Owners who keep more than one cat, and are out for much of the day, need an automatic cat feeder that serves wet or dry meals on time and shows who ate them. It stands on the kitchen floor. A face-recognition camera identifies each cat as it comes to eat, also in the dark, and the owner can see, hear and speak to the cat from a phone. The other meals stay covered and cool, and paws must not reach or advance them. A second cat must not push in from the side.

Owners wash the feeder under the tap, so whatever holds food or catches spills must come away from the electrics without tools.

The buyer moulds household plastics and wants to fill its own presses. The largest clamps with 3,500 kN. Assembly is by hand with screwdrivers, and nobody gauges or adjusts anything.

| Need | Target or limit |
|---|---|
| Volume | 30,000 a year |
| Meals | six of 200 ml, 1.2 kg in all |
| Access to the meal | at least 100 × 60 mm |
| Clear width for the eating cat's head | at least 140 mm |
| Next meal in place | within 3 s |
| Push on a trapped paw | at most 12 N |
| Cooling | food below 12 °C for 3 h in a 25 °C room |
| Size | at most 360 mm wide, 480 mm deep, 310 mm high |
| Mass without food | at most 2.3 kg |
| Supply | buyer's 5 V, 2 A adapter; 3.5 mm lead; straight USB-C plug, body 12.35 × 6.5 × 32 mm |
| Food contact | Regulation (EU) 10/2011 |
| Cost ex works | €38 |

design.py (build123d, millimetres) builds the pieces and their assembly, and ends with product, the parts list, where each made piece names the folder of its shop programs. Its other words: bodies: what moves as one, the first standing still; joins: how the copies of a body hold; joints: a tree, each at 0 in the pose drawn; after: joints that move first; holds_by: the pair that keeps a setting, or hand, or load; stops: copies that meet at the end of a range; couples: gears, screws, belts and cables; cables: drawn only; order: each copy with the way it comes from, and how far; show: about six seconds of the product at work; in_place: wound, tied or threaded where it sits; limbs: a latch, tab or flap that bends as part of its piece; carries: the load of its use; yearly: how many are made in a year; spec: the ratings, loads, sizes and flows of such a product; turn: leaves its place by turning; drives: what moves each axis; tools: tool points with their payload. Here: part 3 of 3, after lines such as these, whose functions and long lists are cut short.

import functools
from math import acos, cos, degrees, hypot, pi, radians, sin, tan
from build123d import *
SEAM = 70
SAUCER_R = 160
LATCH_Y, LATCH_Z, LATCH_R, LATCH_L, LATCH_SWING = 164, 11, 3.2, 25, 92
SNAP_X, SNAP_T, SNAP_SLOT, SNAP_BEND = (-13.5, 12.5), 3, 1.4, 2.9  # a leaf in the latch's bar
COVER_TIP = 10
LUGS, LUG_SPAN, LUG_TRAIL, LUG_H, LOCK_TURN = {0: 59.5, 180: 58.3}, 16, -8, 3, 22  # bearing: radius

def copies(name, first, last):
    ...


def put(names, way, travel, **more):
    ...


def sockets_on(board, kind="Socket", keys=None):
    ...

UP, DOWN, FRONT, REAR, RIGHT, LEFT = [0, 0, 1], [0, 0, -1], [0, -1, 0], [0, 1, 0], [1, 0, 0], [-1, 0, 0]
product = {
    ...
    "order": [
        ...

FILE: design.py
        {"group": "sensors", "steps": [{"put": ["Sensor board-1"]}, put(copies("Slot sensor", 1, 2), UP, 8), put(sockets_on("Sensor board-1"), DOWN, 8)]},
        {"group": "drive board", "steps": [{"put": ["Drive board-1"]}, put("USB socket-1", DOWN, 10), put(sockets_on("Drive board-1"), DOWN, 8)]},
        {"group": "rear", "steps": [{"put": ["Head rear-1"]}, put("Antenna-1", FRONT, 35)]},
        {"group": "lamps", "steps": [{"put": ["Lamp board-1"]}, put("Microphone-1", FRONT, 5), put("Microphone boot-1", FRONT, 5), put(sockets_on("Lamp board-1"), REAR, 8)]},
        {"group": "face", "steps": [{"put": ["Camera face-1"]}, put("Infrared window-1", FRONT, 5), put("Lens ring-1", FRONT, 12), put("Lens window-1", FRONT, 5),
                                    put("Lens gasket-1", REAR, 12), put("Light pipe-1", REAR, 12), put("@lamps", REAR, 12)]},
        {"group": "processor", "steps": [{"put": ["Processor board-1"]}, put(["Processor-1", "Hall switch-1"], REAR, 5), put(sockets_on("Processor board-1"), REAR, 8)]},
        {"group": "spreader", "steps": [{"put": ["Heat spreader-1"]}, put("Thermal pad-1", FRONT, 5)]},
        {"group": "head", "steps": [{"put": ["Head front-1"]}, put("@face", FRONT, 15), put(copies("Face screw", 1, 2), REAR, 45), put(sockets_on("Lamp board-1", "Plug"), REAR, 35),
                                    put("Speaker gasket-1", REAR, 30), put("Speaker-1", REAR, 30), put("Camera module-1", REAR, 45), put(copies("Board screw", 5, 6), REAR, 25),
                                    put("@processor", REAR, 10), put("@spreader", REAR, 10), put(copies("Board screw", 7, 10), REAR, 12), put(sockets_on("Processor board-1", "Plug", ("lamps", "speaker")), REAR, 8)]},
        {"group": "controller", "steps": [
            {"put": ["Drum-1"]}, put("Deck bush-1", UP, 10), put("@sensors", DOWN, 60), put(copies("Board screw", 3, 4), DOWN, 60), put(sockets_on("Sensor board-1", "Plug"), DOWN, 55),
            put("@gear train", DOWN, 65), put(copies("Housing screw", 1, 3), DOWN, 55), put("Thrust washer-1", UP, 18), put("Pinion-1", UP, 18), put("Drive ring-1", UP, 18),
            put("Neck-1", UP, 8), put(copies("Housing screw", 8, 10), UP, 25),
            put("@drive board", DOWN, 30), put(copies("Board screw", 1, 2), DOWN, 30), put(sockets_on("Drive board-1", "Plug", ("sensors", "motor")), DOWN, 25),
            put("@head", FRONT, 45),
            # The head harness goes in at the open back of the head, down through neck and post, and round the drive board's edge
            {"put": sockets_on("Drive board-1", "Plug", ("head",)), "path": [[0, 0, -6], [-17, 0, 0], [0, 8.5, 0], [0, 0, 27], [21, 0, 0], [0, 0, 7], [10, 0, 0], [0, 0, 37], [0, 50, 0]]},
            put(sockets_on("Processor board-1", "Plug", ("head",)), REAR, 8), put("@rear", REAR, 40), put(["Housing screw-11", *copies("Column screw", 1, 2)], REAR, 45),
            put("Base plate-1", DOWN, 48), put(copies("Housing screw", 4, 7), DOWN, 55)]},
        *[{"group": f"foot {k}", "steps": [{"put": [f"Foot-{k}"]}, put(f"Foot pad-{k}", DOWN, 8)]} for k in range(1, 5)],
        *[{"group": f"ice {k}", "steps": [{"put": [f"Ice box-{k}"]}, {"put": [f"Coolant-{k}"], "in_place": "poured"}, put(f"Ice plug-{k}", way, 8)]} for k, way in ((1, LEFT), (2, RIGHT))],
        {"group": "cover", "steps": [{"put": ["Cover-1"]}, put("Magnet-1", DOWN, 130), put(copies("Post", 1, 2), UP, 10), put(copies("Housing screw", 12, 15), UP, 50), put(copies("Post cap", 1, 2), UP, 8)]},
        {"put": ["Bottom shell-1"]},
        *[put(f"@foot {k}", DOWN, 16) for k in range(1, 5)],
        put("@controller", UP, 45, turn={"at": [0, 0, 0], "axis": UP, "angle": -LOCK_TURN}),
        put("@ice 1", UP, 45), put("@ice 2", UP, 45),
        {"put": ["Tray-1"], "path": [[0, 0, 22], [0, -10.5, 0], [0, 0, 120]]},
        {"put": ["@cover"], "turn": {"at": [0, -SAUCER_R, SEAM], "axis": RIGHT, "angle": COVER_TIP / 2}, "path": [[0, -4.5, 0], [0, 0, 130]]},
        put("Latch-1", DOWN, 22), put("Latch pin-1", LEFT, 12), put("Latch pin-2", RIGHT, 12),
        put(copies("Guard", 1, 2), FRONT, 40),
    ],
    "show": [{"light": True, "seconds": 0.4}, {"move": {"tray": -60}, "seconds": 1.8, "steady": True}, {"move": {"tray": -180}, "seconds": 3.6, "steady": True},
             {"move": {"latch snap": SNAP_BEND}, "seconds": 0.1}, {"move": {"latch": LATCH_SWING}, "seconds": 0.6}, {"move": {"latch snap": 0, "cover": COVER_TIP}, "seconds": 0.8}],
    "spec": {"size": [2 * SAUCER_R, None, None], "grams": 2000, "volts": 5, "watts": 10},
}
